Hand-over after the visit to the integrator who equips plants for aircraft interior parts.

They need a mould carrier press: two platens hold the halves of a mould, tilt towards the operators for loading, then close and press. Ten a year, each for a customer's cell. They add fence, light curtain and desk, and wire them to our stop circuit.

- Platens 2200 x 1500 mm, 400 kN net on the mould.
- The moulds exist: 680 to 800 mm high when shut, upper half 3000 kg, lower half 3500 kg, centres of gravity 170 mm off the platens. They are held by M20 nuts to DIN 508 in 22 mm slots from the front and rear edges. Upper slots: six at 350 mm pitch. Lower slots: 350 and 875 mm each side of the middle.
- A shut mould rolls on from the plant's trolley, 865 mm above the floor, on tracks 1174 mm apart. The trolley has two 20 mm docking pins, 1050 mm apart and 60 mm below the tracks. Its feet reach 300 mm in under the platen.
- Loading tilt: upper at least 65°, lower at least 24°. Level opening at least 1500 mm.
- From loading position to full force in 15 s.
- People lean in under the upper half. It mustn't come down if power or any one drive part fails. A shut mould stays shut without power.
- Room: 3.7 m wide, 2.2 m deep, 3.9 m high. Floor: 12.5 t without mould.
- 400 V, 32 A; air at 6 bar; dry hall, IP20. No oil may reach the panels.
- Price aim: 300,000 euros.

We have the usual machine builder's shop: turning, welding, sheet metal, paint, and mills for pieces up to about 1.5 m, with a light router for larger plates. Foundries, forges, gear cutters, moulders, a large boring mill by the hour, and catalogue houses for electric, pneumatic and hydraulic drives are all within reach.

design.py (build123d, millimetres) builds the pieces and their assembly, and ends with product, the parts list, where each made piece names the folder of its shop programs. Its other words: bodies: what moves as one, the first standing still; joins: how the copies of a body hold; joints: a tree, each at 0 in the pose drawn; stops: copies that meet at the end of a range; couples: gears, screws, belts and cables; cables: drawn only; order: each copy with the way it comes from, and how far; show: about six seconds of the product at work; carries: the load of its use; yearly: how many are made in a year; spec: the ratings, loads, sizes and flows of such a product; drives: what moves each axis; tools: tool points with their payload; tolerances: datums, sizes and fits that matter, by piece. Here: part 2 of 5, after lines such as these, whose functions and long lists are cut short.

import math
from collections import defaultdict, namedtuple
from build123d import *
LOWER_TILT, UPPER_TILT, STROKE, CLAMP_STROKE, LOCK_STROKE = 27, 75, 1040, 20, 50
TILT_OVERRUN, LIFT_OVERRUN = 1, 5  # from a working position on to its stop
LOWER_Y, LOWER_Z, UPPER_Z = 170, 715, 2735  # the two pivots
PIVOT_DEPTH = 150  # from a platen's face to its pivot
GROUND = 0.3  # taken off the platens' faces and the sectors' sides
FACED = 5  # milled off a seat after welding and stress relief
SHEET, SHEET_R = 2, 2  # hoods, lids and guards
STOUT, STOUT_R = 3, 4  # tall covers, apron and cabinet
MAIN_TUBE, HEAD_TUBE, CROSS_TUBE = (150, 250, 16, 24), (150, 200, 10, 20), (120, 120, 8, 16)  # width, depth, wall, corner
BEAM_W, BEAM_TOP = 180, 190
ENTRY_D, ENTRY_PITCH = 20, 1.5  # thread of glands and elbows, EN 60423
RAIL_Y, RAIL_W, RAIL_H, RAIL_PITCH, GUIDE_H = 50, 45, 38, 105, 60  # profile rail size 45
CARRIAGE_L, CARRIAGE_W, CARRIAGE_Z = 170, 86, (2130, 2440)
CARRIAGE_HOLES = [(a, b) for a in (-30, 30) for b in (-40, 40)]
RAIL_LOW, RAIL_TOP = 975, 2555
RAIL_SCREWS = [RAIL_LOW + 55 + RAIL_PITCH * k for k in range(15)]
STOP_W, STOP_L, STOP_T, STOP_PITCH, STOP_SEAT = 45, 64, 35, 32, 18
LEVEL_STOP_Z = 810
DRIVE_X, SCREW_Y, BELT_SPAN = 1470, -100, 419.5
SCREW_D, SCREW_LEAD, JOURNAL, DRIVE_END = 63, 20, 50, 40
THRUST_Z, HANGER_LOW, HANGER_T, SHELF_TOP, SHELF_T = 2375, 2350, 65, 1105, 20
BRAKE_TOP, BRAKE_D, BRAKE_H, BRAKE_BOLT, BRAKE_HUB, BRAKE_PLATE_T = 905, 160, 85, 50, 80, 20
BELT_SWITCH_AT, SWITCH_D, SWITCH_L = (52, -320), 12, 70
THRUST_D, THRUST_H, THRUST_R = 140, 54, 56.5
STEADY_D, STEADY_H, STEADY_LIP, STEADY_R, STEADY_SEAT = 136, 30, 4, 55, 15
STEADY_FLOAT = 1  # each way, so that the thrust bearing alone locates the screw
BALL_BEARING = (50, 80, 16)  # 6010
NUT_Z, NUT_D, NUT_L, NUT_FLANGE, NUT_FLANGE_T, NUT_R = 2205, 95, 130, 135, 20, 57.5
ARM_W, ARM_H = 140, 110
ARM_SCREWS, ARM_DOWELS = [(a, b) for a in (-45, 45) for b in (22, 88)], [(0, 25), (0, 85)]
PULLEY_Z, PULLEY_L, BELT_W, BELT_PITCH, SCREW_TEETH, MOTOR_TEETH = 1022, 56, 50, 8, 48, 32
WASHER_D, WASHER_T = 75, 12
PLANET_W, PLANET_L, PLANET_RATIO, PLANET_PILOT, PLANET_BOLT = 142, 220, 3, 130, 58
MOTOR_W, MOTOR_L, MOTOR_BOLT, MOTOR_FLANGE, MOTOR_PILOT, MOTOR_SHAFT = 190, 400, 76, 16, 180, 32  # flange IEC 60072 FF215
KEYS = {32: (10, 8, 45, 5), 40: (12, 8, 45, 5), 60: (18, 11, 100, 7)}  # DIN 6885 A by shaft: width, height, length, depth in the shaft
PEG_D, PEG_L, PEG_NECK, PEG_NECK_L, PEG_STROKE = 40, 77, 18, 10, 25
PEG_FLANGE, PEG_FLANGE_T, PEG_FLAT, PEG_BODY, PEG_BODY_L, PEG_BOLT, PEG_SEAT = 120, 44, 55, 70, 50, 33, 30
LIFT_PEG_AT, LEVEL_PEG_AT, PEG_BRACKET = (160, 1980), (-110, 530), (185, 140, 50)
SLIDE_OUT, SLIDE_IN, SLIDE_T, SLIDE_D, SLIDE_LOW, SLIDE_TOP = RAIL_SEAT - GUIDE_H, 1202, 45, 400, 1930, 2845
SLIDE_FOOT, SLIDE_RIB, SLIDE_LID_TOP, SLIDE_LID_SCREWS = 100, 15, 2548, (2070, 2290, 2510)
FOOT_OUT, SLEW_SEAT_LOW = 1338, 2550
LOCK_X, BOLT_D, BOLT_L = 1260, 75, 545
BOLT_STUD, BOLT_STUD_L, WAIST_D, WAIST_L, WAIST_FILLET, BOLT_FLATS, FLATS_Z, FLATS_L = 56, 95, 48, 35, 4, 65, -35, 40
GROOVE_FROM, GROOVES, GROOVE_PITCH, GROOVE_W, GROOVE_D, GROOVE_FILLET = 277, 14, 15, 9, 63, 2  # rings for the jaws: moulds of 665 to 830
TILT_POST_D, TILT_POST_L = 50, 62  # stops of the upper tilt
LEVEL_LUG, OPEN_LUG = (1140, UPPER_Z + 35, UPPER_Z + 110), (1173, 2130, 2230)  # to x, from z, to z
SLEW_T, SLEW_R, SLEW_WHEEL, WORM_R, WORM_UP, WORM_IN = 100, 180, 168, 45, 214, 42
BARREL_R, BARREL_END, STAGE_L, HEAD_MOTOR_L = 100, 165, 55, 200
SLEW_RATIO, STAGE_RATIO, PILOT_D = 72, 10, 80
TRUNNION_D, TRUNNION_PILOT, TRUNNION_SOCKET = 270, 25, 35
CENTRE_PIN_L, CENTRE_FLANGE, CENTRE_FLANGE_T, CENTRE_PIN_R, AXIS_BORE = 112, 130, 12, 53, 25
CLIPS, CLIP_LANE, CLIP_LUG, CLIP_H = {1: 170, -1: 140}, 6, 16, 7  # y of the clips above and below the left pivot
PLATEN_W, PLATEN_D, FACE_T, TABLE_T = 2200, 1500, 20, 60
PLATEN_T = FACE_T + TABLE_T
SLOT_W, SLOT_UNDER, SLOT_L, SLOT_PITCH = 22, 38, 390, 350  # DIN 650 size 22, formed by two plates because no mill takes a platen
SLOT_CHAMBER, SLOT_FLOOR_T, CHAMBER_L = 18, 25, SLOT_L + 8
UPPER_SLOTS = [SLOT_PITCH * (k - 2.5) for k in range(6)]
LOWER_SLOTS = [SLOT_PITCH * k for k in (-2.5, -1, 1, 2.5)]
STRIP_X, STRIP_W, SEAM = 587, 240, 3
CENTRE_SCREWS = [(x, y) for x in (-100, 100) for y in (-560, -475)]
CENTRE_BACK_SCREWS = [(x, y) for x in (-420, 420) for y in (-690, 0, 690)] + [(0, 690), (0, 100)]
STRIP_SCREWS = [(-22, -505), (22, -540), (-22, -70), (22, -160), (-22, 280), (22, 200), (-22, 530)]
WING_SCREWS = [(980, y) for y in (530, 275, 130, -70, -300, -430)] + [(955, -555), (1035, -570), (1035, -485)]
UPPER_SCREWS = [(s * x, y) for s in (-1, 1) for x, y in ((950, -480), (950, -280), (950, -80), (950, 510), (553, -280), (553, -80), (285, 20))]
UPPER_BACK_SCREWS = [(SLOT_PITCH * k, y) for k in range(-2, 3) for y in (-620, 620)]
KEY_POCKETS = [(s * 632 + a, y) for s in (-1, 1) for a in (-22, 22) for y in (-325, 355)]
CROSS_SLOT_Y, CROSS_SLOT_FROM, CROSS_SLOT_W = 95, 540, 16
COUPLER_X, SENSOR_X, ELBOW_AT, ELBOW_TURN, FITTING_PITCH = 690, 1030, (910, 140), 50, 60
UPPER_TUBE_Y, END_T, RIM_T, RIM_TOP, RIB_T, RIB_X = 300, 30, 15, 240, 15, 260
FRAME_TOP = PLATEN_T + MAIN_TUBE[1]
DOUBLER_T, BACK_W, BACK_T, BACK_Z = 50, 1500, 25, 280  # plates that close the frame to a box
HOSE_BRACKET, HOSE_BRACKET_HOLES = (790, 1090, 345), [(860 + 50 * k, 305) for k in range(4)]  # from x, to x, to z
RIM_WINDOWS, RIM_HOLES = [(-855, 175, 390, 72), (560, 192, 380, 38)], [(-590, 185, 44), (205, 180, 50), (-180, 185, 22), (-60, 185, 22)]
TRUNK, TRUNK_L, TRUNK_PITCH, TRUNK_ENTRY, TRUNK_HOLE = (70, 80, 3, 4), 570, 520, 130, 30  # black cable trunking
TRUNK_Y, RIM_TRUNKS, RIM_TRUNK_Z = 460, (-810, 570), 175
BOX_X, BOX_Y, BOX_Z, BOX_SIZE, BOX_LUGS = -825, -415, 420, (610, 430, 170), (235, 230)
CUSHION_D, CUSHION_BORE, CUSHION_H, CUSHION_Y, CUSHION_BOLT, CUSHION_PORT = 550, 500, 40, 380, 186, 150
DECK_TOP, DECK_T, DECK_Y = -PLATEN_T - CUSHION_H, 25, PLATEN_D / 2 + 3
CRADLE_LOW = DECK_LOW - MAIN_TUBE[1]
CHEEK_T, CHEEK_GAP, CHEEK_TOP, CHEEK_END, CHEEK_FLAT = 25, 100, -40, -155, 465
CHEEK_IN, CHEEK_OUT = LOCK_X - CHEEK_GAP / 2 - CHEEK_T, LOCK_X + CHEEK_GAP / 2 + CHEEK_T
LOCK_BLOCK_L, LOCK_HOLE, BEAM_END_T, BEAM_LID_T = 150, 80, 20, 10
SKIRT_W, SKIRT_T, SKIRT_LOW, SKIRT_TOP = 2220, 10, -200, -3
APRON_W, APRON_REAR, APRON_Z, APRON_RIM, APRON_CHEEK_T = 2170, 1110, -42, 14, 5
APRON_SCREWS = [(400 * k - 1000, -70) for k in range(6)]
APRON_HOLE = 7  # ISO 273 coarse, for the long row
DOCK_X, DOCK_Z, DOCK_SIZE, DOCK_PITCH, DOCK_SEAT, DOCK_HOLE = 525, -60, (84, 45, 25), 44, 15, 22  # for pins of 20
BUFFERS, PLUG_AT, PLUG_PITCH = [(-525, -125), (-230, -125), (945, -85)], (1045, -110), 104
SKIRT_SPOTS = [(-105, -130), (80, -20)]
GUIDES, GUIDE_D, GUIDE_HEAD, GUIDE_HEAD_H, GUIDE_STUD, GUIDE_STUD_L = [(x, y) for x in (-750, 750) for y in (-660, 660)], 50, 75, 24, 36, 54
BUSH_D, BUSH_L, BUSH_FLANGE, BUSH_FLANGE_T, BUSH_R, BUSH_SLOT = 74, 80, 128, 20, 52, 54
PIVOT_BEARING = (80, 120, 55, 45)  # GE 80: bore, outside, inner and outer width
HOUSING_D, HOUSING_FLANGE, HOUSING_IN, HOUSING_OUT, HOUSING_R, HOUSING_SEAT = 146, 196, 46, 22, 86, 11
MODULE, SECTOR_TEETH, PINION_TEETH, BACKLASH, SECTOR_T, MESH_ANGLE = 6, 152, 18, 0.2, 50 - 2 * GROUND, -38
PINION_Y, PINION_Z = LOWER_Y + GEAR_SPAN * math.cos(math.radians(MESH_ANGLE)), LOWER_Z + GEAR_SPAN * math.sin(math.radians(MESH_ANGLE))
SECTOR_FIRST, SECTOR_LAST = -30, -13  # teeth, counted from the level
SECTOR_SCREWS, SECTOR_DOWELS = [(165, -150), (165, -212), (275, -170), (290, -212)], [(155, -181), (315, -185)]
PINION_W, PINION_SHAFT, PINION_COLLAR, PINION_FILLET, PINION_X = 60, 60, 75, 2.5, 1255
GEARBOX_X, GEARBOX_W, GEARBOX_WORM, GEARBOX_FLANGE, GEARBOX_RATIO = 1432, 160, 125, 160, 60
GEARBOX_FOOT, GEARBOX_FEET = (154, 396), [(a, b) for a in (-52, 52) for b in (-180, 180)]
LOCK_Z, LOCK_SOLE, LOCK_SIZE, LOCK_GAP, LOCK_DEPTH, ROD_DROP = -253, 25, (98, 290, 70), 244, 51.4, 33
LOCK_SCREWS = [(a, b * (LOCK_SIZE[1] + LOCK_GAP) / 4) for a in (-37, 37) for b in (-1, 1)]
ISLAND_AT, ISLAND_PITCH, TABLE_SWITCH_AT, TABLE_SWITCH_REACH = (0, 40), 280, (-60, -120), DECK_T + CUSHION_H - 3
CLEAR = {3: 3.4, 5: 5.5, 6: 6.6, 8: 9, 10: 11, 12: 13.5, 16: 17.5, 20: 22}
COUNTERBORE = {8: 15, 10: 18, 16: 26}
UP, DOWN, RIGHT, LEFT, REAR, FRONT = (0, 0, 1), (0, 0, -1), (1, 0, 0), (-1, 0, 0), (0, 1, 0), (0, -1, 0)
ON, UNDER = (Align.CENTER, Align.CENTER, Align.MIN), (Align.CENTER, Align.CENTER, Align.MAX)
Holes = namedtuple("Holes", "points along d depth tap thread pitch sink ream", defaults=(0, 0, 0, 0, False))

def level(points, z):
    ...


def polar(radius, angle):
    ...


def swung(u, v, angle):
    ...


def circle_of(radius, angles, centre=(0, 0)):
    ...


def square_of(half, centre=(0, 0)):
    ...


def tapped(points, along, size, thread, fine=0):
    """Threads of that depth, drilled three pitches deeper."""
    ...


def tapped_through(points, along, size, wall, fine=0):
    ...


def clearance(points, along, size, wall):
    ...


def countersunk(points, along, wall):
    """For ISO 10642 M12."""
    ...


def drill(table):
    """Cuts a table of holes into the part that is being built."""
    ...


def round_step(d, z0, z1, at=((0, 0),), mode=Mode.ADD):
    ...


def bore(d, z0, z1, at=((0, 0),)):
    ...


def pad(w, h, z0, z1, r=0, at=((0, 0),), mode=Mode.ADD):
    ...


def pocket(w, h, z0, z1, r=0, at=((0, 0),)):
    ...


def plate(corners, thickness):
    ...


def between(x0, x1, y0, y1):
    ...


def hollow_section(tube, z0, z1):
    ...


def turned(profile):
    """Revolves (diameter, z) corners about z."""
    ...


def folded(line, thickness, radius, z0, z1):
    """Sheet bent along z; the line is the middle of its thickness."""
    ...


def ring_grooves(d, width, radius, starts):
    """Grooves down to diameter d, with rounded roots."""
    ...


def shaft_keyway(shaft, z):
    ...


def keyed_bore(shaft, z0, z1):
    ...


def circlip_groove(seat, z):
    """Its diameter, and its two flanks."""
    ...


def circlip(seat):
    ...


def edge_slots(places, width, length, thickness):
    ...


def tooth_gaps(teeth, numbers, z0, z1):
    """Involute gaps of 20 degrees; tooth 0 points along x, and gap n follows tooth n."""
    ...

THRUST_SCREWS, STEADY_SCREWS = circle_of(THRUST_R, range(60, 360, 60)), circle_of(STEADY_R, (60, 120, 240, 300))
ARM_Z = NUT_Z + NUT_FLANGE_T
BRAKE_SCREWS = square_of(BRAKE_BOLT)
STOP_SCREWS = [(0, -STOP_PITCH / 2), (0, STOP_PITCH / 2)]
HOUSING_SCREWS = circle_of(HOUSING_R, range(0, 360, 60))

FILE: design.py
def make_pivot_bearing_outer():
    d, outside, wide, narrow = PIVOT_BEARING
    with BuildPart() as part:
        Cylinder(outside / 2, narrow)
        chamfer(part.edges().filter_by(GeomType.CIRCLE), 1)
        Sphere(52.58, mode=Mode.SUBTRACT)
    return part.part


SECTOR_HOLES = [tapped_through(level(SECTOR_SCREWS, SECTOR_T), DOWN, 16, SECTOR_T), Holes(level(SECTOR_DOWELS, SECTOR_T), DOWN, 16, SECTOR_T + 2, ream=True)]
SECTOR_TIP = MODULE * (SECTOR_TEETH / 2 + 1)


def sector_blank():
    first, last = [n * 360 / SECTOR_TEETH for n in (SECTOR_FIRST - 0.5, SECTOR_LAST + 0.5)]
    with BuildPart() as part:
        with BuildSketch():
            with BuildLine():
                ThreePointArc(polar(SECTOR_TIP, first), polar(SECTOR_TIP, (first + last) / 2), polar(SECTOR_TIP, last))
                Polyline(polar(SECTOR_TIP, last), polar(420, last), (300, -120), (130, -120), (130, -330), polar(SECTOR_TIP, first))
            make_face()
        extrude(amount=SECTOR_T)
    return part.part


def make_sector():
    with BuildPart() as part:
        add(sector_blank())
        tooth_gaps(SECTOR_TEETH, range(SECTOR_FIRST - 1, SECTOR_LAST + 1), 0, SECTOR_T)
        drill(SECTOR_HOLES)
    return part.part


PINION_SEAT = GEARBOX_X - GEARBOX_W / 2 - PINION_X
PINION_L, PINION_TIP = PINION_SEAT + GEARBOX_W - 0.5, MODULE * (PINION_TEETH + 2)
PINION_KEY = PINION_SEAT + GEARBOX_W / 2
PINION_OUTSIDE = [(PINION_TIP - 2, 0), (PINION_TIP, 1), (PINION_TIP, PINION_W - 1), (PINION_TIP - 2, PINION_W), (PINION_COLLAR, PINION_W), (PINION_COLLAR, PINION_SEAT),
                  (PINION_SHAFT - 0.02, PINION_SEAT), (PINION_SHAFT - 0.02, PINION_L - 1), (PINION_SHAFT - 2, PINION_L)]
PINION_HOLES = [tapped([(0, 0, PINION_L)], DOWN, 12, 28)]


def make_pinion():
    with BuildPart() as part:
        turned([(0, 0), *PINION_OUTSIDE, (0, PINION_L)])
        for shoulder in (PINION_W, PINION_SEAT):
            fillet(part.edges().filter_by(GeomType.CIRCLE).filter_by_position(Axis.Z, shoulder - 0.1, shoulder + 0.1).sort_by(SortBy.RADIUS)[0], PINION_FILLET)
        tooth_gaps(PINION_TEETH, range(PINION_TEETH), 0, PINION_W)
        shaft_keyway(PINION_SHAFT, PINION_KEY)
        drill(PINION_HOLES)
    return part.part


WASHER_OUTSIDE = [(WASHER_D - 1, 0), (WASHER_D, 0.5), (WASHER_D, WASHER_T - 1), (WASHER_D - 2, WASHER_T)]
END_WASHER_HOLES = [countersunk([(0, 0, WASHER_T)], DOWN, WASHER_T)]


def make_end_washer():
    with BuildPart() as part:
        turned([(0, 0), *WASHER_OUTSIDE, (0, WASHER_T)])
        drill(END_WASHER_HOLES)
    return part.part


def make_worm_gearbox_case():
    """The output runs along x through the origin, the worm along y above it."""
    floor = BEAM_TOP - PINION_Z
    with BuildPart() as part:
        with BuildSketch(Plane.YZ):
            with Locations((0, (floor + 190) / 2)):
                RectangleRounded(270, 180 - floor, 40)
        extrude(amount=GEARBOX_W / 2 - 3, both=True)
        pad(*GEARBOX_FOOT, floor, floor + 20, 8)
        bore(CLEAR[16], floor, floor + 20, GEARBOX_FEET)
        flange = Plane((0, GEARBOX_FLANGE, GEARBOX_WORM), x_dir=RIGHT, z_dir=FRONT)
        with BuildSketch(flange):
            RectangleRounded(MOTOR_W, MOTOR_W, 14)
            with Locations(*square_of(MOTOR_BOLT)):
                Circle(6, mode=Mode.SUBTRACT)
        extrude(amount=24)
        with Locations(flange):
            Cylinder(70, 50, align=ON)
            Cylinder(MOTOR_PILOT / 2 + 0.03, 5, align=ON, mode=Mode.SUBTRACT)
            Cylinder(30.05, 66, align=ON, mode=Mode.SUBTRACT)
            Cylinder(20.05, 281, align=ON, mode=Mode.SUBTRACT)
        with Locations((0, 0, GEARBOX_WORM)):
            Cylinder(28, 140.2, rotation=(90, 0, 0), mode=Mode.SUBTRACT)
        Cylinder(105, 50.2, rotation=(0, 90, 0), mode=Mode.SUBTRACT)
        Cylinder(45.05, GEARBOX_W, rotation=(0, 90, 0), mode=Mode.SUBTRACT)
    return part.part


def make_worm_gearbox_wheel():
    with BuildPart() as part:
        Cylinder(100, 50)
        Cylinder(45, GEARBOX_W)
        keyed_bore(PINION_SHAFT, -GEARBOX_W / 2, GEARBOX_W / 2)
        with Locations((0, 0, -GEARBOX_W / 2)):
            Cone(PINION_SHAFT / 2 + 3, 0, PINION_SHAFT / 2 + 3, align=ON, mode=Mode.SUBTRACT)
    return part.part


def make_gearbox_shim():
    """Ground at assembly until the mesh has its backlash."""
    with BuildPart() as part:
        pad(*GEARBOX_FOOT, 0, FACED, 8)
        bore(CLEAR[16] + 1, 0, FACED, GEARBOX_FEET)
    return part.part


def make_worm_gearbox_worm():
    """z = 0 is the motor's flange."""
    with BuildPart() as part:
        round_step(40, -280, -65)
        round_step(48, -GEARBOX_FLANGE - 70, -GEARBOX_FLANGE + 70)
        round_step(60, -65, -7)
        keyed_bore(MOTOR_SHAFT, -60, -7)
    return part.part


# ================================================================ servo motor of lift and lower tilt
MOTOR_KEY_Z, MOTOR_BOX_Z, MOTOR_BOX_H = -33, 200, 70


def make_motor_stator():
    with BuildPart() as part:
        pad(MOTOR_W, MOTOR_W, 0, MOTOR_L, 22)
        fillet(part.edges().group_by(Axis.Z)[-1], 12)
        pocket(70, 70, MOTOR_FLANGE, 260, 12, square_of(MOTOR_W / 2))
        bore(CLEAR[12], 0, MOTOR_FLANGE, square_of(MOTOR_BOLT))
        bore(24, MOTOR_FLANGE, MOTOR_L, square_of(MOTOR_BOLT))  # way for screw and driver
        round_step(MOTOR_PILOT, -4, 0)
        pad(110, 2 * MOTOR_BOX_H, MOTOR_BOX_Z - 75, MOTOR_BOX_Z + 75, 10, [(0, MOTOR_W / 2)])  # terminal box
        round_step(30, MOTOR_BOX_Z - 100, MOTOR_BOX_Z - 75, [(0, MOTOR_W / 2 + MOTOR_BOX_H / 2)])  # keyed M23 socket
        bore(40.1, -4, 285)
        bore(112, 29.9, 250.1)
        bore(160, 285, MOTOR_L - 10)
        with Locations(Plane((0, -MOTOR_W / 2, MOTOR_L - 70), z_dir=REAR)):
            Cylinder(14, 10, align=ON, mode=Mode.SUBTRACT)  # seat of the lifting eye
    return part.part


def make_motor_rotor():
    with BuildPart() as part:
        round_step(MOTOR_SHAFT, -58, -5)
        round_step(40, -5, 284)
        round_step(110, 30, 250)
        round_step(25, 284, 339)
        round_step(10, 339, 365)
        shaft_keyway(MOTOR_SHAFT, MOTOR_KEY_Z)
    return part.part


def make_motor_brake():
    with BuildPart() as part:
        round_step(148, 285, 340)
        bore(25.2, 285, 340)
    return part.part


def make_motor_encoder():
    with BuildPart() as part:
        round_step(58, 340, 378)
        bore(10.2, 340, 367)
    return part.part


def parallel_key(shaft):
    w, h, length, depth = KEYS[shaft]
    with BuildPart() as part:
        with BuildSketch(Plane.YZ.offset(shaft / 2 - depth)):
            SlotOverall(length, w, rotation=90)
        extrude(amount=h)
    return part.part


# ================================================================ lift drive
PULLEY_TOP = PULLEY_Z + PULLEY_L
PULLEY_MIDDLE = PULLEY_Z + PULLEY_L / 2
STEADY_BEARING_Z = SHELF_TOP + STEADY_LIP + STEADY_FLOAT


def make_planetary_case():
    with BuildPart() as part:
        pad(PLANET_W, PLANET_W, 0, 24, 10)
        round_step(136, 24, PLANET_L - 24)
        pad(MOTOR_W, MOTOR_W, PLANET_L - 24, PLANET_L, 14)
        round_step(PLANET_PILOT, -12, 0)
        bore(12, 0, 24, square_of(PLANET_BOLT))
        bore(12, PLANET_L - 24, PLANET_L, square_of(MOTOR_BOLT))
        bore(MOTOR_PILOT + 0.06, PLANET_L - 5, PLANET_L)
        bore(JOURNAL + 0.1, -12, 70)
        bore(114, 69.9, 115.1)
        bore(60.1, 115, PLANET_L)
        bore(72, 139.9, 150.1)
    return part.part


def make_planetary_carrier():
    with BuildPart() as part:
        round_step(DRIVE_END, PULLEY_Z + 0.5 - SHELF_TOP, PULLEY_TOP - SHELF_TOP)
        round_step(JOURNAL, PULLEY_TOP - SHELF_TOP, 70)
        round_step(110, 70, 115)
        bore(38, 84, 115)
        bore(12, PULLEY_Z - SHELF_TOP, PULLEY_Z + 30 - SHELF_TOP)
        shaft_keyway(DRIVE_END, PULLEY_MIDDLE - SHELF_TOP)
    return part.part


def make_planetary_sun():
    with BuildPart() as part:
        round_step(36, 86, 140)
        round_step(70, 140, 150)
        round_step(60, 150, PLANET_L - 7)
        keyed_bore(MOTOR_SHAFT, PLANET_L - 60, PLANET_L - 7)
    return part.part


def pulley_d(teeth):
    """Over the teeth of an HTD 8M pulley."""
    return teeth * BELT_PITCH / math.pi - 1.37


def pulley(teeth, flange=0):
    with BuildPart() as part:
        round_step(pulley_d(teeth), 0, PULLEY_L)
        with PolarLocations(pulley_d(teeth) / 2, teeth):
            Box(6.8, 4.6, PULLEY_L, align=ON, mode=Mode.SUBTRACT)
        if flange:
            round_step(pulley_d(teeth) + 7, 0, flange)
            round_step(pulley_d(teeth) + 7, PULLEY_L - flange, PULLEY_L)
        keyed_bore(DRIVE_END, 0, PULLEY_L)
    return part.part


def make_belt():
    """Its teeth are left off"""
    with BuildPart() as part:
        with BuildSketch():
            for grown, mode in ((2.4, Mode.ADD), (0.02, Mode.SUBTRACT)):
                big, small = pulley_d(SCREW_TEETH) / 2 + grown, pulley_d(MOTOR_TEETH) / 2 + grown
                lean = math.degrees(math.asin((big - small) / BELT_SPAN))
                (a, b), (c, d) = polar(big, -lean), polar(small, -lean)
                with BuildLine():
                    ThreePointArc((a, b), (0, big), (-a, b))
                    Line((-a, b), (-c, d - BELT_SPAN))
                    ThreePointArc((-c, d - BELT_SPAN), (0, -BELT_SPAN - small), (c, d - BELT_SPAN))
                    Line((c, d - BELT_SPAN), (a, b))
                make_face(mode=mode)
        extrude(amount=BELT_W / 2, both=True)
    return part.part


LOCK_NUT_Z, BRAKE_Z = THRUST_Z + THRUST_H, BRAKE_TOP - BRAKE_H
BRAKE_KEY_Z = BRAKE_Z + BRAKE_HUB / 2


def make_ball_screw():
    with BuildPart() as part:
        round_step(DRIVE_END, BRAKE_Z + 0.5, PULLEY_TOP)
        round_step(JOURNAL, PULLEY_TOP, LOCK_NUT_Z + 23)
        round_step(SCREW_D, STEADY_BEARING_Z + BALL_BEARING[2], THRUST_Z)
        bore(12, BRAKE_Z, BRAKE_Z + 30)
        shaft_keyway(DRIVE_END, PULLEY_MIDDLE)
        shaft_keyway(DRIVE_END, BRAKE_KEY_Z)
    return part.part


def make_screw_brake():
    with BuildPart() as part:
        round_step(BRAKE_D, 0, BRAKE_H)
        bore(70.1, 0, BRAKE_H)
        bore(WASHER_D + 4, 0, 3)
        bore(126, 59.5, 72.5)
        bore(CLEAR[8], 0, BRAKE_H, BRAKE_SCREWS)
    return part.part


def make_brake_hub():
    with BuildPart() as part:
        round_step(70, 0, BRAKE_HUB)
        round_step(124, 60, 72)  # the friction discs on their splines
        keyed_bore(DRIVE_END, 0, BRAKE_HUB)
    return part.part


PULLEY_SLEEVE = (51, 5)  # tube and wall


def make_pulley_sleeve():
    d, wall = PULLEY_SLEEVE
    return ring(d - 2 * wall, d, PULLEY_Z - BRAKE_Z - BRAKE_HUB)


NUT_SCREWS = circle_of(NUT_R, range(0, 360, 60))


def make_ball_nut():
    with BuildPart() as part:
        round_step(NUT_FLANGE, 0, NUT_FLANGE_T)
        round_step(NUT_D, NUT_FLANGE_T, NUT_L)
        bore(SCREW_D + 0.2, 0, NUT_L)
        bore(CLEAR[12], 0, NUT_FLANGE_T, NUT_SCREWS)
    return part.part


def ring(inside, outside, height):
    with BuildPart() as part:
        round_step(outside, 0, height)
        bore(inside, 0, height)
    return part.part


def make_thrust_bearing_outer():
    with BuildPart() as part:
        round_step(THRUST_D, 0, THRUST_H)
        bore(66.1, 0, THRUST_H)
        bore(90.1, 14.95, THRUST_H - 14.95)
        bore(CLEAR[10], 0, THRUST_H, THRUST_SCREWS)
    return part.part


def make_thrust_bearing_inner():
    with BuildPart() as part:
        round_step(66, 0, THRUST_H)
        round_step(90, 15, THRUST_H - 15)
        bore(JOURNAL, 0, THRUST_H)
    return part.part


def make_steady_bearing_outer():
    with BuildPart() as part:
        round_step(BALL_BEARING[1], 0, BALL_BEARING[2])
        chamfer(part.edges().filter_by(GeomType.CIRCLE), 1)
        bore(64.1, 0, BALL_BEARING[2])
        bore(72.1, 3.95, BALL_BEARING[2] - 3.95)
    return part.part


def make_steady_bearing_inner():
    with BuildPart() as part:
        round_step(64, 0, BALL_BEARING[2])
        round_step(72, 4, BALL_BEARING[2] - 4)  # the row of balls
        bore(JOURNAL - 0.02, 0, BALL_BEARING[2])
    return part.part


def make_steady_circlip():
    return circlip(BALL_BEARING[1])


def make_lock_nut():
    with BuildPart() as part:
        round_step(64, 0, 2)
        round_step(75, 2, 20)
        bore(JOURNAL, 0, 20)
        pocket(8, 8, 0, 20, at=circle_of(38, range(0, 360, 90)))
    return part.part


STEADY_CLIP = STEADY_LIP + BALL_BEARING[2] + 2 * STEADY_FLOAT
STEADY_OUTSIDE = [(STEADY_D - 1, 0), (STEADY_D, 0.5), (STEADY_D, STEADY_H - 1), (STEADY_D - 2, STEADY_H)]
STEADY_INSIDE = [(BALL_BEARING[1] + 2, STEADY_H), (BALL_BEARING[1], STEADY_H - 1), (BALL_BEARING[1], STEADY_LIP), (72, STEADY_LIP), (72, 0)]


def make_steady_housing():
    """Screwed down with the slide at its lowest, so that the nut centres it."""
    with BuildPart() as part:
        turned(STEADY_OUTSIDE + STEADY_INSIDE)
        bore(*circlip_groove(BALL_BEARING[1], STEADY_CLIP))
        with Locations(*level(STEADY_SCREWS, STEADY_H)):
            CounterBoreHole(CLEAR[8] / 2, COUNTERBORE[8] / 2, STEADY_H - STEADY_SEAT)
    return part.part


ARM_L = DRIVE_X - SLIDE_OUT
ARM_BORE = NUT_D + 1
NUT_ARM_HOLES = [tapped(level(NUT_SCREWS, 0), UP, 12, 24),
                 tapped([(-ARM_L, y, z) for y, z in ARM_SCREWS], RIGHT, 16, 34),
                 Holes([(-ARM_L, y, z) for y, z in ARM_DOWELS], RIGHT, 16, 32, ream=True)]


def make_nut_arm():
    with BuildPart() as part:
        plate(between(-ARM_L, ARM_W / 2, -ARM_W / 2, ARM_W / 2), ARM_H)
        bore(ARM_BORE, 0, ARM_H)
        drill(NUT_ARM_HOLES)
    return part.part


def rail_section(play):
    w, waist, h = RAIL_W / 2 + play, RAIL_W / 2 - 6 + play, RAIL_H + play
    side = [(w, 0), (w, 14), (waist, 19), (waist, 25), (w, 30), (w, h)]
    with BuildSketch(Plane.XZ, mode=Mode.PRIVATE) as section:
        Polygon(*side, *[(-x, z) for x, z in reversed(side)], align=None)
    return section.sketch


RAIL_SEAT_H = 21


def make_rail():
    with BuildPart() as part:
        extrude(rail_section(0), RAIL_TOP - RAIL_LOW, dir=REAR)
        spots = [(0, z - RAIL_LOW) for z in RAIL_SCREWS]
        bore(14, 0, RAIL_H, spots)
        bore(20, RAIL_SEAT_H, RAIL_H, spots)
    return part.part


def make_carriage():
    with BuildPart() as part:
        pad(CARRIAGE_W, CARRIAGE_L - 40, 9, GUIDE_H)
        pad(CARRIAGE_W - 3, CARRIAGE_L, 9, GUIDE_H - 3)  # end caps with wipers
        extrude(rail_section(0.1), CARRIAGE_L, both=True, mode=Mode.SUBTRACT)
        bore(10, GUIDE_H - 18, GUIDE_H, CARRIAGE_HOLES)
    return part.part


# ================================================================ slides
SLIDE_ON_CARRIAGES = [(RAIL_Y + a, z + b) for z in CARRIAGE_Z for a, b in CARRIAGE_HOLES]
SLIDE_ON_ARM, SLIDE_DOWELS = [[(SCREW_Y + a, ARM_Z + b) for a, b in spots] for spots in (ARM_SCREWS, ARM_DOWELS)]
SLEW_FIXING = circle_of(85, [45 * (k + 0.5) for k in range(8)])
SLEW_OUTPUT = circle_of(110, range(-30, 211, 30))
SLEW_SEAT_W, SLEW_SEAT_R = SLIDE_D - 2 * SLIDE_RIB - 4, 10
CLIP_SCREWS = [(y, UPPER_Z + a * (CLIP_LANE + CLIP_LUG)) for a, y in CLIPS.items()]


def slide_plate_holes(s):
    back, inward = SLIDE_T * (s > 0), (0, 0, -s)
    return [clearance(level(SLIDE_ON_CARRIAGES, back), inward, 10, SLIDE_T),
            clearance(level(SLIDE_ON_ARM + [(y, UPPER_Z + z) for y, z in SLEW_FIXING], back), inward, 16, SLIDE_T),
            Holes(level(SLIDE_DOWELS, back), inward, 16, SLIDE_T + 2, ream=True),
            Holes([(0, UPPER_Z, back)], inward, PILOT_D, SLIDE_T + 1)] + [tapped(level(CLIP_SCREWS, back), inward, 6, 14)] * (s < 0)


def slide_plate_blank():
    with BuildPart() as part:
        plate(between(-SLIDE_D / 2, SLIDE_D / 2, SLIDE_LOW + SLIDE_FOOT, SLIDE_TOP), SLIDE_T)
    return part.part


def slide_plate(s):
    """Its back and the slew drive's seat are milled parallel after welding."""
    inside = SLIDE_T * (s < 0)
    with BuildPart() as part:
        add(slide_plate_blank())
        pocket(SLEW_SEAT_W, 2 * (SLIDE_TOP - SLEW_SEAT_LOW), inside - FACED, inside + FACED, SLEW_SEAT_R, [(0, SLIDE_TOP)])
        drill(slide_plate_holes(s))
    return part.part


def make_slide_plate_left():
    return slide_plate(-1)


def make_slide_plate_right():
    return slide_plate(1)


FOOT_IN, BOLT_SET_Z = LOCK_X - SLIDE_IN + SHEET, 70
SLIDE_FOOT_HOLES = [tapped([(-FOOT_IN, 0, BOLT_SET_Z)], RIGHT, 8, FOOT_IN - BOLT_STUD / 2 + 5), tapped_through([(0, 0, 0)], UP, BOLT_STUD, SLIDE_FOOT),
                    Holes([(FOOT_OUT - LOCK_X, t * LIFT_PEG_AT[0], LIFT_PEG_AT[1] - SLIDE_LOW) for t in (-1, 1)], LEFT, PEG_D + 2, PEG_STROKE)]


def slide_foot_blank():
    with BuildPart() as part:
        plate(between(-FOOT_IN, FOOT_OUT - LOCK_X, -SLIDE_D / 2, SLIDE_D / 2), SLIDE_FOOT)
    return part.part


def make_slide_foot():
    """Its sole, on which the lock bolt seats, is milled after welding, square to the slide's back."""
    with BuildPart() as part:
        add(slide_foot_blank())
        drill(SLIDE_FOOT_HOLES)
    return part.part


SLIDE_RIB_HOLES = [tapped([(0, z, SLIDE_RIB / 2) for z in SLIDE_LID_SCREWS], RIGHT, 6, 14)]


def slide_rib(lugs):
    with BuildPart() as part:
        plate(between(0, SLIDE_OUT - SLIDE_T - SLIDE_IN, SLIDE_LOW + SLIDE_FOOT, SLIDE_TOP), SLIDE_RIB)
        for x, low, top in lugs:
            plate(between(x - SLIDE_IN, 0, low, top), SLIDE_RIB)
        drill(SLIDE_RIB_HOLES)
    return part.part


def make_slide_rib():
    return slide_rib([])


def make_slide_rear_rib():
    return slide_rib([LEVEL_LUG, OPEN_LUG])


SLIDE_LID_SPOTS = [(a * (SLIDE_D - SLIDE_RIB) / 2, z) for a in (-1, 1) for z in SLIDE_LID_SCREWS]


def make_slide_lid():
    x, low, top = OPEN_LUG
    with BuildPart() as part:
        plate(between(-SLIDE_D / 2 - 2, SLIDE_D / 2 + 2, SLIDE_LOW + SLIDE_FOOT + 12, SLIDE_LID_TOP), SHEET)
        pocket(2 * SLIDE_RIB + 4, top - low + 4, 0, SHEET, 1, [(SLIDE_D / 2, (low + top) / 2)])
        bore(CLEAR[6], 0, SHEET, SLIDE_LID_SPOTS)
    return part.part


BOLT_OUTSIDE = [(BOLT_D - 28, -BOLT_L), (BOLT_D, 24 - BOLT_L), (BOLT_D, -1), (BOLT_D - 2, 0), (BOLT_STUD, 0), (BOLT_STUD, BOLT_STUD_L - 3), (BOLT_STUD - 6, BOLT_STUD_L)]
BOLT_GROOVES = [-GROOVE_FROM - GROOVE_W - GROOVE_PITCH * k for k in range(GROOVES)]


def make_lock_bolt():
    """Tightened by its flats to 2500 N m: 300 kN in the waist keep its shoulder shut under the 207 kN of a pressing."""
    with BuildPart() as part:
        turned([(0, -BOLT_L), *BOLT_OUTSIDE, (0, BOLT_STUD_L)])
        ring_grooves(WAIST_D, WAIST_L, WAIST_FILLET, [0])
        ring_grooves(GROOVE_D, GROOVE_W, GROOVE_FILLET, BOLT_GROOVES)
        pocket(20, BOLT_D, FLATS_Z - FLATS_L / 2, FLATS_Z + FLATS_L / 2, at=[(a * (BOLT_FLATS / 2 + 10), 0) for a in (-1, 1)])
    return part.part


# ================================================================ slew drive of the upper tilt
def make_slew_housing():
    """z = 0 bears on the slide, z points at the platen, y up; the worm lies along x."""
    with BuildPart() as part:
        round_step(2 * SLEW_R, 0, SLEW_T - 15)
        pad(300, 170, 0, SLEW_T - 15, at=[(0, 85)])
        round_step(PILOT_D - 0.2, -15, 0)
        with Locations((0, WORM_UP, WORM_IN)):
            Cylinder(BARREL_R, 2 * BARREL_END, rotation=(0, 90, 0))
            Cylinder(WORM_R + 3, 200.2, rotation=(0, 90, 0), mode=Mode.SUBTRACT)
            Cylinder(25.05, 2 * BARREL_END, rotation=(0, 90, 0), mode=Mode.SUBTRACT)
        bore(PILOT_D / 2, -15, 27)
        bore(2 * SLEW_WHEEL + 4, 26.9, 67.1)
        bore(280.1, 67, SLEW_T - 15)
        bore(284, SLEW_T - 15, SLEW_T + 50)
        bore(16, 0, 25, SLEW_FIXING)
    return part.part


def make_slew_wheel():
    with BuildPart() as part:
        round_step(2 * SLEW_WHEEL, 27, 67)
        round_step(280, 67, SLEW_T)
        bore(PILOT_D, 27, SLEW_T)
        bore(16, SLEW_T - 36, SLEW_T, SLEW_OUTPUT)
    return part.part


STAGE_END = BARREL_END + STAGE_L
HEAD_SOCKET = STAGE_END + 80


def make_slew_worm():
    """With the planet carrier at its rear end. This and the next pieces run along z from the worm's middle."""
    with BuildPart() as part:
        Cylinder(WORM_R, 200)
        round_step(50, 5 - BARREL_END, BARREL_END + 5)
        round_step(130, BARREL_END + 5, STAGE_END - 8)
        bore(22, BARREL_END + 15, STAGE_END)
    return part.part


def make_slew_cap():
    with BuildPart() as part:
        round_step(2 * BARREL_R, -BARREL_END - 40, -BARREL_END)
        fillet(part.edges().sort_by(Axis.Z)[0], 34)
    return part.part


def make_slew_oil_plug():
    with BuildPart() as part:
        round_step(30, -BARREL_END - 48, -BARREL_END - 40, [(0, -50)])
    return part.part


def make_slew_stage():
    with BuildPart() as part:
        round_step(2 * BARREL_R - 6, BARREL_END, STAGE_END)
        bore(140, BARREL_END, STAGE_END)
    return part.part


def make_slew_grease_box():
    with BuildPart() as part:
        with Locations((0, BARREL_R + 10, -45)):
            Box(76, 70, 230)
        fillet(part.edges().group_by(Axis.Y)[-1], 8)
        bore(2 * BARREL_R, -BARREL_END, BARREL_END)
    return part.part


def make_head_motor_stator():
    with BuildPart() as part:
        round_step(2 * BARREL_R, STAGE_END, STAGE_END + HEAD_MOTOR_L)
        fillet(part.edges().sort_by(Axis.Z)[-1], 25)
        with Locations(Plane((0, 0, HEAD_SOCKET), z_dir=FRONT)):
            Cylinder(15, BARREL_R + 30, align=ON)  # keyed M23 socket
        bore(30.1, STAGE_END, STAGE_END + 125)
        bore(112, STAGE_END + 14.9, STAGE_END + 110.1)
        bore(140, STAGE_END + 125, STAGE_END + HEAD_MOTOR_L - 6)
    return part.part


def make_head_motor_rotor():
    with BuildPart() as part:
        round_step(20, BARREL_END + 17, STAGE_END)  # sun wheel
        round_step(30, STAGE_END, STAGE_END + 124)
        round_step(110, STAGE_END + 15, STAGE_END + 110)
        round_step(19, STAGE_END + 124, STAGE_END + 184)
    return part.part


def make_head_motor_brake():
    with BuildPart() as part:
        round_step(128, STAGE_END + 125, STAGE_END + 170)
        bore(19.2, STAGE_END + 125, STAGE_END + 170)
    return part.part


def make_head_motor_encoder():
    with BuildPart() as part:
        round_step(58, STAGE_END + 170, STAGE_END + 191)
        bore(19.2, STAGE_END + 170, STAGE_END + 186)
    return part.part


END_OUT = PLATEN_W / 2 + END_T
SLEW_X = SLIDE_OUT - SLIDE_T + FACED
TRUNNION_L = SLEW_X - SLEW_T - END_OUT
SPIGOT = PILOT_D - 0.2
TRUNNION_OUTSIDE = [(SPIGOT - 2, -TRUNNION_PILOT), (SPIGOT, 1 - TRUNNION_PILOT), (SPIGOT, 0), (TRUNNION_D - 2, 0), (TRUNNION_D, 1), (TRUNNION_D, TRUNNION_L - 1), (TRUNNION_D - 2, TRUNNION_L)]
TRUNNION_FLOOR = TRUNNION_L - TRUNNION_SOCKET
TRUNNION_INSIDE = [(PILOT_D + 2, TRUNNION_L), (PILOT_D, TRUNNION_L - 1), (PILOT_D, TRUNNION_FLOOR), (AXIS_BORE, TRUNNION_FLOOR), (AXIS_BORE, 2 - TRUNNION_PILOT), (AXIS_BORE + 4, -TRUNNION_PILOT)]
TRUNNION_HOLES = [clearance(level(SLEW_OUTPUT, TRUNNION_L), DOWN, 16, TRUNNION_L)]


def make_trunnion():
    """Its length takes up the welded frames' tolerance: the maker faces it to suit at assembly"""
    with BuildPart() as part:
        turned(TRUNNION_OUTSIDE + TRUNNION_INSIDE)
        drill(TRUNNION_HOLES)
    return part.part


CENTRE_PIN_OUTSIDE = [(SPIGOT - 2, -CENTRE_PIN_L), (SPIGOT, 1 - CENTRE_PIN_L), (SPIGOT, 0), (CENTRE_FLANGE, 0), (CENTRE_FLANGE, CENTRE_FLANGE_T - 1), (CENTRE_FLANGE - 2, CENTRE_FLANGE_T)]
CENTRE_PIN_INSIDE = [(AXIS_BORE + 4, CENTRE_FLANGE_T), (AXIS_BORE, CENTRE_FLANGE_T - 2), (AXIS_BORE, 2 - CENTRE_PIN_L), (AXIS_BORE + 4, -CENTRE_PIN_L)]
CENTRE_PIN_SCREWS = circle_of(CENTRE_PIN_R, (90, 210, 330))
CENTRE_PIN_HOLES = [clearance(level(CENTRE_PIN_SCREWS, CENTRE_FLANGE_T), DOWN, 8, CENTRE_FLANGE_T)]


def make_centre_pin():
    """Takes the pressing force from the platen's end into the trunnion; a cable can run through it."""
    with BuildPart() as part:
        turned(CENTRE_PIN_OUTSIDE + CENTRE_PIN_INSIDE)
        drill(CENTRE_PIN_HOLES)
    return part.part


# ================================================================ upper platen
UPPER_TUBE_HOLES = [Holes([(0, MAIN_TUBE[1] / 2, 0)], FRONT, 10, MAIN_TUBE[2] + 2)]  # vent for welding


def make_upper_tube():
    with BuildPart() as part:
        hollow_section(MAIN_TUBE, -PLATEN_W / 2, PLATEN_W / 2)
        drill(UPPER_TUBE_HOLES)
    return part.part


def pivot_holes(thickness):
    return [clearance([(y, PIVOT_DEPTH + z, thickness) for y, z in SLEW_OUTPUT], DOWN, 16, thickness), Holes([(0, PIVOT_DEPTH, thickness)], DOWN, PILOT_D, thickness + 1)]


BAY = UPPER_TUBE_Y - MAIN_TUBE[0] / 2
UPPER_END_HOLES = pivot_holes(END_T)
UPPER_DOUBLER_HOLES = pivot_holes(DOUBLER_T) + [tapped_through([(y, PIVOT_DEPTH + z, DOUBLER_T) for y, z in CENTRE_PIN_SCREWS], DOWN, 8, DOUBLER_T)]

def make_upper_doubler():
    """Leads the lock bolt's moment into the tubes, so that the slew bearing is spared it."""
    with BuildPart() as part:
        plate(between(-BAY, BAY, PLATEN_T, BACK_Z + BACK_T), DOUBLER_T)
        drill(UPPER_DOUBLER_HOLES)
    return part.part


def make_upper_back():
    with BuildPart() as part:
        pad(BACK_W, 2 * BAY, 0, BACK_T)
    return part.part


TILT_POSTS = [swung((SLIDE_D - SLIDE_RIB) / 2, LEVEL_LUG[1] - TILT_POST_D / 2 - UPPER_Z, -TILT_OVERRUN),
              swung((SLIDE_D + TILT_POST_D) / 2, sum(OPEN_LUG[1:]) / 2 - UPPER_Z, UPPER_TILT + TILT_OVERRUN)]


def make_stop_post():
    with BuildPart() as part:
        round_step(TILT_POST_D, 0, TILT_POST_L)
    return part.part


def make_hose_bracket():
    left, right, top = HOSE_BRACKET
    with BuildPart() as part:
        plate(between(left, right, RIM_TOP, top), RIM_T)
        bore(26, 0, RIM_T, HOSE_BRACKET_HOLES)
    return part.part


def make_upper_end():
    half, shoulder = PLATEN_D / 2, UPPER_TUBE_Y + 100
    with BuildPart() as part:
        plate([(-half, PLATEN_T), (half, PLATEN_T), (half, RIM_TOP), (shoulder, FRAME_TOP + 12), (-shoulder, FRAME_TOP + 12), (-half, RIM_TOP)], END_T)
        round_step(TRUNNION_D, 0, END_T, [(0, PIVOT_DEPTH)])
        pocket(TRUNNION_D, 2 * (FACE_T + 1), 0, END_T)  # keeps the lobe clear of the face
        drill(UPPER_END_HOLES)
    return part.part


RIM_TRUNK_SCREWS = [(x + a * TRUNK_PITCH / 2, RIM_TRUNK_Z) for x in RIM_TRUNKS for a in (-1, 1)]
UPPER_RIM_HOLES = [tapped_through(level(RIM_TRUNK_SCREWS, RIM_T), DOWN, 6, RIM_T)]


def make_upper_rim():
    with BuildPart() as part:
        plate(between(-PLATEN_W / 2, PLATEN_W / 2, PLATEN_T, RIM_TOP), RIM_T)
        for x, z, w, h in RIM_WINDOWS:
            pocket(w, h, 0, RIM_T, 8, [(x, z)])
        for x, z, d in RIM_HOLES:
            bore(d, 0, RIM_T, [(x, z)])
        drill(UPPER_RIM_HOLES)
    return part.part


def make_upper_rib():
    root, tip = UPPER_TUBE_Y + MAIN_TUBE[0] / 2, PLATEN_D / 2 - RIM_T
    with BuildPart() as part:
        plate([(root, PLATEN_T), (tip, PLATEN_T), (tip, RIM_TOP - 15), (root, FRAME_TOP - 30)], RIB_T)
    return part.part


def make_upper_web():
    with BuildPart() as part:
        plate(between(-BAY, BAY, PLATEN_T, BACK_Z), RIB_T)
        bore(90, 0, RIB_T, [(120, 190)])
    return part.part


BOX_STAND_HOLES = [tapped([(BOX_Y + a * BOX_LUGS[1], BOX_Z, RIB_T / 2) for a in (-1, 1)], FRONT, 8, 18)]


def make_box_stand():
    front, rear = BOX_Y - BOX_LUGS[1] - 15, BOX_Y + BOX_LUGS[1] + 15
    with BuildPart() as part:
        plate([(-UPPER_TUBE_Y - 70, FRAME_TOP), (-UPPER_TUBE_Y + 50, FRAME_TOP), (rear, BOX_Z - 40), (rear, BOX_Z), (front, BOX_Z), (front, BOX_Z - 40)], RIB_T)
        drill(BOX_STAND_HOLES)
    return part.part


TRUNK_Z = PLATEN_T - TRUNK[1] / 2 - 1
BACKING_EDGE_HOLES = [tapped([(s * PLATEN_W / 2, TRUNK_Y + a * TRUNK_PITCH / 2, TRUNK_Z - FACE_T) for a in (-1, 1)], (-s, 0, 0), 6, 14) for s in (-1, 1)]
UPPER_BACKING_HOLES = [tapped(level(UPPER_SCREWS, 0), UP, 12, 24), clearance(level(UPPER_BACK_SCREWS, 0), UP, 12, TABLE_T),
                       Holes([(s * x, y, 0) for s in (-1, 1) for x, y in ((COUPLER_X, CROSS_SLOT_Y), ELBOW_AT)], UP, CROSS_SLOT_W, TABLE_T + 1)]  # for hoses and leads


def upper_backing_blank():
    with BuildPart() as part:
        pad(PLATEN_W, PLATEN_D, 0, TABLE_T)
        edge_slots(UPPER_SLOTS, SLOT_UNDER, CHAMBER_L, TABLE_T)
    return part.part


def make_upper_backing():
    with BuildPart() as part:
        add(upper_backing_blank())
        drill(UPPER_BACKING_HOLES + BACKING_EDGE_HOLES)
    return part.part


def make_slot_floor():
    """Welded into a T-slot from behind; y = 0 is the platen's edge."""
    with BuildPart() as part:
        plate(between(-SLOT_UNDER / 2, SLOT_UNDER / 2, 0, CHAMBER_L), SLOT_FLOOR_T)
        fillet(part.edges().filter_by(Axis.Z).group_by(Axis.Y)[-1], SLOT_UNDER / 2 - 1)
    return part.part


FITTING_SCREWS = [(s * x, CROSS_SLOT_Y + a * FITTING_PITCH / 2) for s in (-1, 1) for x in (COUPLER_X, SENSOR_X) for a in (-1, 1)]
UPPER_FACE_HOLES = [countersunk(level(UPPER_SCREWS, GROUND), UP, FACE_T), tapped_through(level(UPPER_BACK_SCREWS, FACE_T), DOWN, 12, FACE_T),
                    tapped_through(level(FITTING_SCREWS, GROUND), UP, 6, FACE_T), tapped_through([(s * ELBOW_AT[0], ELBOW_AT[1], GROUND) for s in (-1, 1)], UP, ENTRY_D, FACE_T, ENTRY_PITCH)]


def make_upper_face():
    with BuildPart() as part:
        pad(PLATEN_W, PLATEN_D, GROUND, FACE_T)
        edge_slots(UPPER_SLOTS, SLOT_W, SLOT_L, FACE_T)
        pocket(PLATEN_W - 2 * CROSS_SLOT_FROM, CROSS_SLOT_W, 0, FACE_T, 7, [(s * PLATEN_W / 2, CROSS_SLOT_Y) for s in (-1, 1)])
        pocket(20, 60, 0, FACE_T, 9, KEY_POCKETS)
        drill(UPPER_FACE_HOLES)
    return part.part


TRUNK_SCREWS = [(TRUNK[0] / 2, 0, a * TRUNK_PITCH / 2) for a in (-1, 1)]
TRUNKING_HOLES = [Holes(TRUNK_SCREWS, LEFT, 14, TRUNK[2] + 1), clearance(TRUNK_SCREWS, LEFT, 6, TRUNK[0]),
                  Holes([(0, -TRUNK[1] / 2, a * TRUNK_ENTRY) for a in (-1, 1)], REAR, TRUNK_HOLE, TRUNK[2] + 1)]


def make_trunking():
    with BuildPart() as part:
        hollow_section(TRUNK, -TRUNK_L / 2, TRUNK_L / 2)
        drill(TRUNKING_HOLES)
    return part.part


BOX_SCREWS = [(a * BOX_LUGS[0], b * BOX_LUGS[1]) for a in (-1, 1) for b in (-1, 1)]


def make_junction_box():
    w, d, h = BOX_SIZE
    with BuildPart() as part:
        pad(w - 4, d - 4, 0, h - 20, 6)
        pad(w, d, h - 20, h, 8)  # lid
        pad(40, d + 56, 0, 4, 4, [(-BOX_LUGS[0], 0), (BOX_LUGS[0], 0)])
        pocket(w - 10, d - 10, 4, h - 3, 4)
        bore(CLEAR[8], 0, 4, BOX_SCREWS)
    return part.part


def make_mould_coupler():
    with BuildPart() as part:
        pad(110, 84, 0, 20, 12)
        pad(170, 40, 0, 46, 10)
        round_step(34, 46, 70, [(30, 0)])
        bore(16, 24, 70, [(30, 0)])
        pocket(38, 8, 24, 32, at=[(15, 0)])  # its passage
        bore(6, 0, 30)
        bore(CLEAR[6], 0, 20, [(0, -FITTING_PITCH / 2), (0, FITTING_PITCH / 2)])
    return part.part


def make_mould_sensor():
    with BuildPart() as part:
        pad(36, 76, 0, 20, 6)
        pad(100, 40, 0, 34, 6)
        bore(CLEAR[6], 0, 20, [(0, -FITTING_PITCH / 2), (0, FITTING_PITCH / 2)])
    return part.part


def make_conduit_elbow():
    with BuildPart() as part:
        round_step(ENTRY_D, -14, 0)
        round_step(36, 0, 48)
        with Locations(Plane((0, 0, 30), z_dir=REAR)):
            Cylinder(16, 45, align=ON)
            Cylinder(12, 45, align=ON, mode=Mode.SUBTRACT)
        bore(15, -14, 36)
    return part.part


# ================================================================ cradle and table
CUSHIONS = [(s * STRIP_X, t * CUSHION_Y) for s in (-1, 1) for t in (-1, 1)]
CUSHION_SCREWS = [p for c in CUSHIONS for p in square_of(CUSHION_BOLT, c)]
CUSHION_PORTS = [(x, y - math.copysign(CUSHION_PORT, y)) for x, y in CUSHIONS]
ISLAND_SCREWS = [(ISLAND_AT[0] + a * ISLAND_PITCH / 2, ISLAND_AT[1]) for a in (-1, 1)]
GUIDE_TURNS = [math.degrees(math.atan2(y, x)) for x, y in GUIDES]
BUSH_SCREWS = circle_of(BUSH_R, range(45, 360, 90))
ALL_BUSH_SCREWS = [(x + a, y + b) for (x, y), turn in zip(GUIDES, GUIDE_TURNS) for a, b in (swung(*p, turn) for p in BUSH_SCREWS)]
DECK_HOLES = [clearance(level(CUSHION_SCREWS, DECK_T), DOWN, 10, DECK_T), tapped_through(level(ISLAND_SCREWS, DECK_T), DOWN, 8, DECK_T),
              tapped_through(level(ALL_BUSH_SCREWS, DECK_T), DOWN, 10, DECK_T), tapped_through([(*TABLE_SWITCH_AT, DECK_T)], DOWN, SWITCH_D, DECK_T, 1)]


def make_deck():
    with BuildPart() as part:
        pad(2 * CHEEK_IN, 2 * DECK_Y, 0, DECK_T)
        bore(44, 0, DECK_T, CUSHION_PORTS)
        bore(BUSH_D + 4, 0, DECK_T, GUIDES)
        drill(DECK_HOLES)
    return part.part


CRADLE_TUBE_HOLES = [Holes([(0, -MAIN_TUBE[1] / 2, 0)], REAR, 10, MAIN_TUBE[2] + 2)]  # vent for welding


def make_cradle_tube():
    with BuildPart() as part:
        hollow_section(MAIN_TUBE, -CHEEK_IN, CHEEK_IN)
        drill(CRADLE_TUBE_HOLES)
    return part.part


CHEEK_OUTLINE = [(-DECK_Y, CHEEK_TOP), (-DECK_Y, CHEEK_END), (-CHEEK_FLAT, CRADLE_LOW), (CHEEK_FLAT, CRADLE_LOW), (DECK_Y, CHEEK_END), (DECK_Y, CHEEK_TOP)]


def about_pivot(spots):
    return [(LOWER_Y + y, z - PIVOT_DEPTH) for y, z in spots]


CHEEK_STOP_Z = LEVEL_STOP_Z - STOP_L / 2 - LOWER_Z - PIVOT_DEPTH
TILT_STOP_TURN = 90 - LOWER_TILT - TILT_OVERRUN
TILT_STOP_AT, = about_pivot([swung(LEVEL_PEG_AT[0] - LOWER_Y, LEVEL_PEG_AT[1] + PEG_FLAT + STOP_W / 2 - LOWER_Z, -LOWER_TILT - TILT_OVERRUN)])
CHEEK_STOP_SCREWS = [(RAIL_Y, CHEEK_STOP_Z + b) for a, b in STOP_SCREWS] + circle_of(STOP_PITCH / 2, (TILT_STOP_TURN - 90, TILT_STOP_TURN + 90), TILT_STOP_AT)
OUTER_CHEEK_HOLES = [tapped_through(level(about_pivot(HOUSING_SCREWS), CHEEK_T), DOWN, 10, CHEEK_T),
                     tapped_through(level(CHEEK_STOP_SCREWS, CHEEK_T), DOWN, 16, CHEEK_T),
                     clearance(level(about_pivot(SECTOR_SCREWS), CHEEK_T), DOWN, 16, CHEEK_T),
                     Holes(level(about_pivot(SECTOR_DOWELS), CHEEK_T), DOWN, 16, CHEEK_T + 2, ream=True),
                     Holes([(LEVEL_PEG_AT[0], LEVEL_PEG_AT[1] - LOWER_Z - PIVOT_DEPTH, CHEEK_T)], DOWN, PEG_D + 1, CHEEK_T + 1)]


def make_inner_cheek():
    with BuildPart() as part:
        plate(CHEEK_OUTLINE, CHEEK_T)
    return part.part


def make_outer_cheek():
    with BuildPart() as part:
        plate(CHEEK_OUTLINE, CHEEK_T)
        bore(HOUSING_D, 0, CHEEK_T, [(LOWER_Y, -PIVOT_DEPTH)])
        drill(OUTER_CHEEK_HOLES)
    return part.part


LOCK_BLOCK_HOLES = [Holes([(0, CHEEK_TOP, CHEEK_GAP / 2)], FRONT, LOCK_HOLE, CHEEK_TOP - LOCK_Z + 1, sink=LOCK_HOLE + 8),
                    tapped([(y, LOCK_Z, CHEEK_GAP / 2 + x) for x, y in LOCK_SCREWS], REAR, 10, LOCK_SOLE + 3)]


def lock_block_blank(stock=FACED):
    side = [(LOCK_SIZE[1] / 2, LOCK_Z - stock), (LOCK_SIZE[1] / 2, LOCK_Z + LOCK_SOLE), (LOCK_BLOCK_L / 2, LOCK_Z + LOCK_SOLE), (LOCK_BLOCK_L / 2, CHEEK_TOP)]
    with BuildPart() as part:
        plate(side + [(-y, z) for y, z in reversed(side)], CHEEK_GAP)
    return part.part


def make_lock_block():
    with BuildPart() as part:
        add(lock_block_blank(0))
        drill(LOCK_BLOCK_HOLES)
    return part.part


def make_beam_end():
    with BuildPart() as part:
        pad(CHEEK_GAP, CHEEK_TOP - CHEEK_END, 0, BEAM_END_T)
    return part.part


def make_beam_web():
    with BuildPart() as part:
        plate(between(-CHEEK_GAP / 2, CHEEK_GAP / 2, CRADLE_LOW, CHEEK_TOP - BEAM_LID_T), BEAM_END_T)
    return part.part


def make_beam_lid():
    with BuildPart() as part:
        plate(between(-CHEEK_GAP / 2, CHEEK_GAP / 2, LOCK_BLOCK_L / 2, DECK_Y - BEAM_END_T), BEAM_LID_T)
    return part.part


DOCK_SCREWS = [(s * DOCK_X + a * DOCK_PITCH / 2, DOCK_Z) for s in (-1, 1) for a in (-1, 1)]
PLUG_SCREWS = [(PLUG_AT[0], PLUG_AT[1] + a * PLUG_PITCH / 2) for a in (-1, 1)]
FRONT_SKIRT_HOLES = [tapped_through(level(DOCK_SCREWS + BUFFERS, SKIRT_T), DOWN, 8, SKIRT_T), tapped_through(level(PLUG_SCREWS, SKIRT_T), DOWN, 6, SKIRT_T),
                     clearance(level(SKIRT_SPOTS, SKIRT_T), DOWN, 12, SKIRT_T)]
REAR_SKIRT_HOLES = [tapped_through(level(APRON_SCREWS, SKIRT_T), DOWN, 6, SKIRT_T)]


def skirt(table):
    with BuildPart() as part:
        plate(between(-SKIRT_W / 2, SKIRT_W / 2, SKIRT_LOW, SKIRT_TOP), SKIRT_T)
        pocket(SLOT_UNDER + 2, 2 * (FACE_T + SLOT_CHAMBER + 2), 0, SKIRT_T, 2, [(x, 0) for x in LOWER_SLOTS])  # ways for the T-nuts
        drill(table)
    return part.part


def make_front_skirt():
    return skirt(FRONT_SKIRT_HOLES)


def make_rear_skirt():
    return skirt(REAR_SKIRT_HOLES)


SKIRT_Y = DECK_Y + SKIRT_T
APRON_LINE = [(SKIRT_Y + STOUT / 2, -100), (SKIRT_Y + STOUT / 2, APRON_Z), (APRON_REAR - STOUT / 2, APRON_Z), (APRON_REAR - STOUT / 2, APRON_RIM)]
APRON_CUTS = [Holes([(SKIRT_Y + STOUT, z, x) for x, z in APRON_SCREWS], LEFT, APRON_HOLE, STOUT + 1)]


def make_apron():
    with BuildPart() as part:
        folded(APRON_LINE, STOUT, STOUT_R, -APRON_W / 2, APRON_W / 2)
        drill(APRON_CUTS)
    return part.part


def make_apron_cheek():
    with BuildPart() as part:
        plate([(SKIRT_Y, -105), (SKIRT_Y + 30, -105), (APRON_REAR, APRON_Z - 10), (APRON_REAR, APRON_RIM), (SKIRT_Y, APRON_RIM)], APRON_CHEEK_T)
    return part.part


def make_docking_block():
    """Centres the mould-change trolley in line with the strips."""
    w, h, t = DOCK_SIZE
    with BuildPart() as part:
        Box(w, h, t, align=ON)
        with Locations((-DOCK_PITCH / 2, 0, t), (DOCK_PITCH / 2, 0, t)):
            CounterBoreHole(CLEAR[8] / 2, COUNTERBORE[8] / 2, t - DOCK_SEAT)
        bore(DOCK_HOLE, 0, t)
    return part.part


def make_buffer():
    with BuildPart() as part:
        round_step(42, 0, 20)
        fillet(part.edges().sort_by(Axis.Z)[-1], 5)
        round_step(8, -9, 0)
    return part.part


def flanged_unit(w, h, depth, pitch, hole, lug=3):
    """A bought housing on a foot with a screw hole at each end."""
    with BuildPart() as part:
        pad(w, h, 0, depth, 4)
        chamfer(part.edges().group_by(Axis.Z)[-1], 2)
        pad(min(w, 40), pitch + 16, 0, lug, 3)
        bore(CLEAR[hole], 0, lug, [(0, -pitch / 2), (0, pitch / 2)])
    return part.part


FACE_SCREWS = CENTRE_SCREWS + [(s * x, y) for s in (-1, 1) for x, y in WING_SCREWS]
ALL_STRIP_SCREWS = [(s * STRIP_X + x, y) for s in (-1, 1) for x, y in STRIP_SCREWS]
TABLE_HOLES = [tapped(level(FACE_SCREWS + ALL_STRIP_SCREWS, TABLE_T), DOWN, 12, 24), countersunk(level(CUSHIONS, TABLE_T), DOWN, TABLE_T),
               countersunk(level(CENTRE_BACK_SCREWS, 0), UP, TABLE_T), tapped_through(level(GUIDES, 0), UP, GUIDE_STUD, TABLE_T)]


def table_blank():
    with BuildPart() as part:
        pad(PLATEN_W, PLATEN_D, 0, TABLE_T)
        edge_slots(LOWER_SLOTS, SLOT_UNDER, CHAMBER_L, TABLE_T)
    return part.part


def make_table():
    with BuildPart() as part:
        add(table_blank())
        drill(TABLE_HOLES)
    return part.part


FACE_TOP = FACE_T - GROUND
CENTRE_FACE_HOLES = [countersunk(level(CENTRE_SCREWS, FACE_TOP), DOWN, FACE_T), tapped_through(level(CENTRE_BACK_SCREWS, 0), UP, 12, FACE_T)]
STRIP_HOLES = [countersunk(level(STRIP_SCREWS, FACE_TOP), DOWN, FACE_T)]
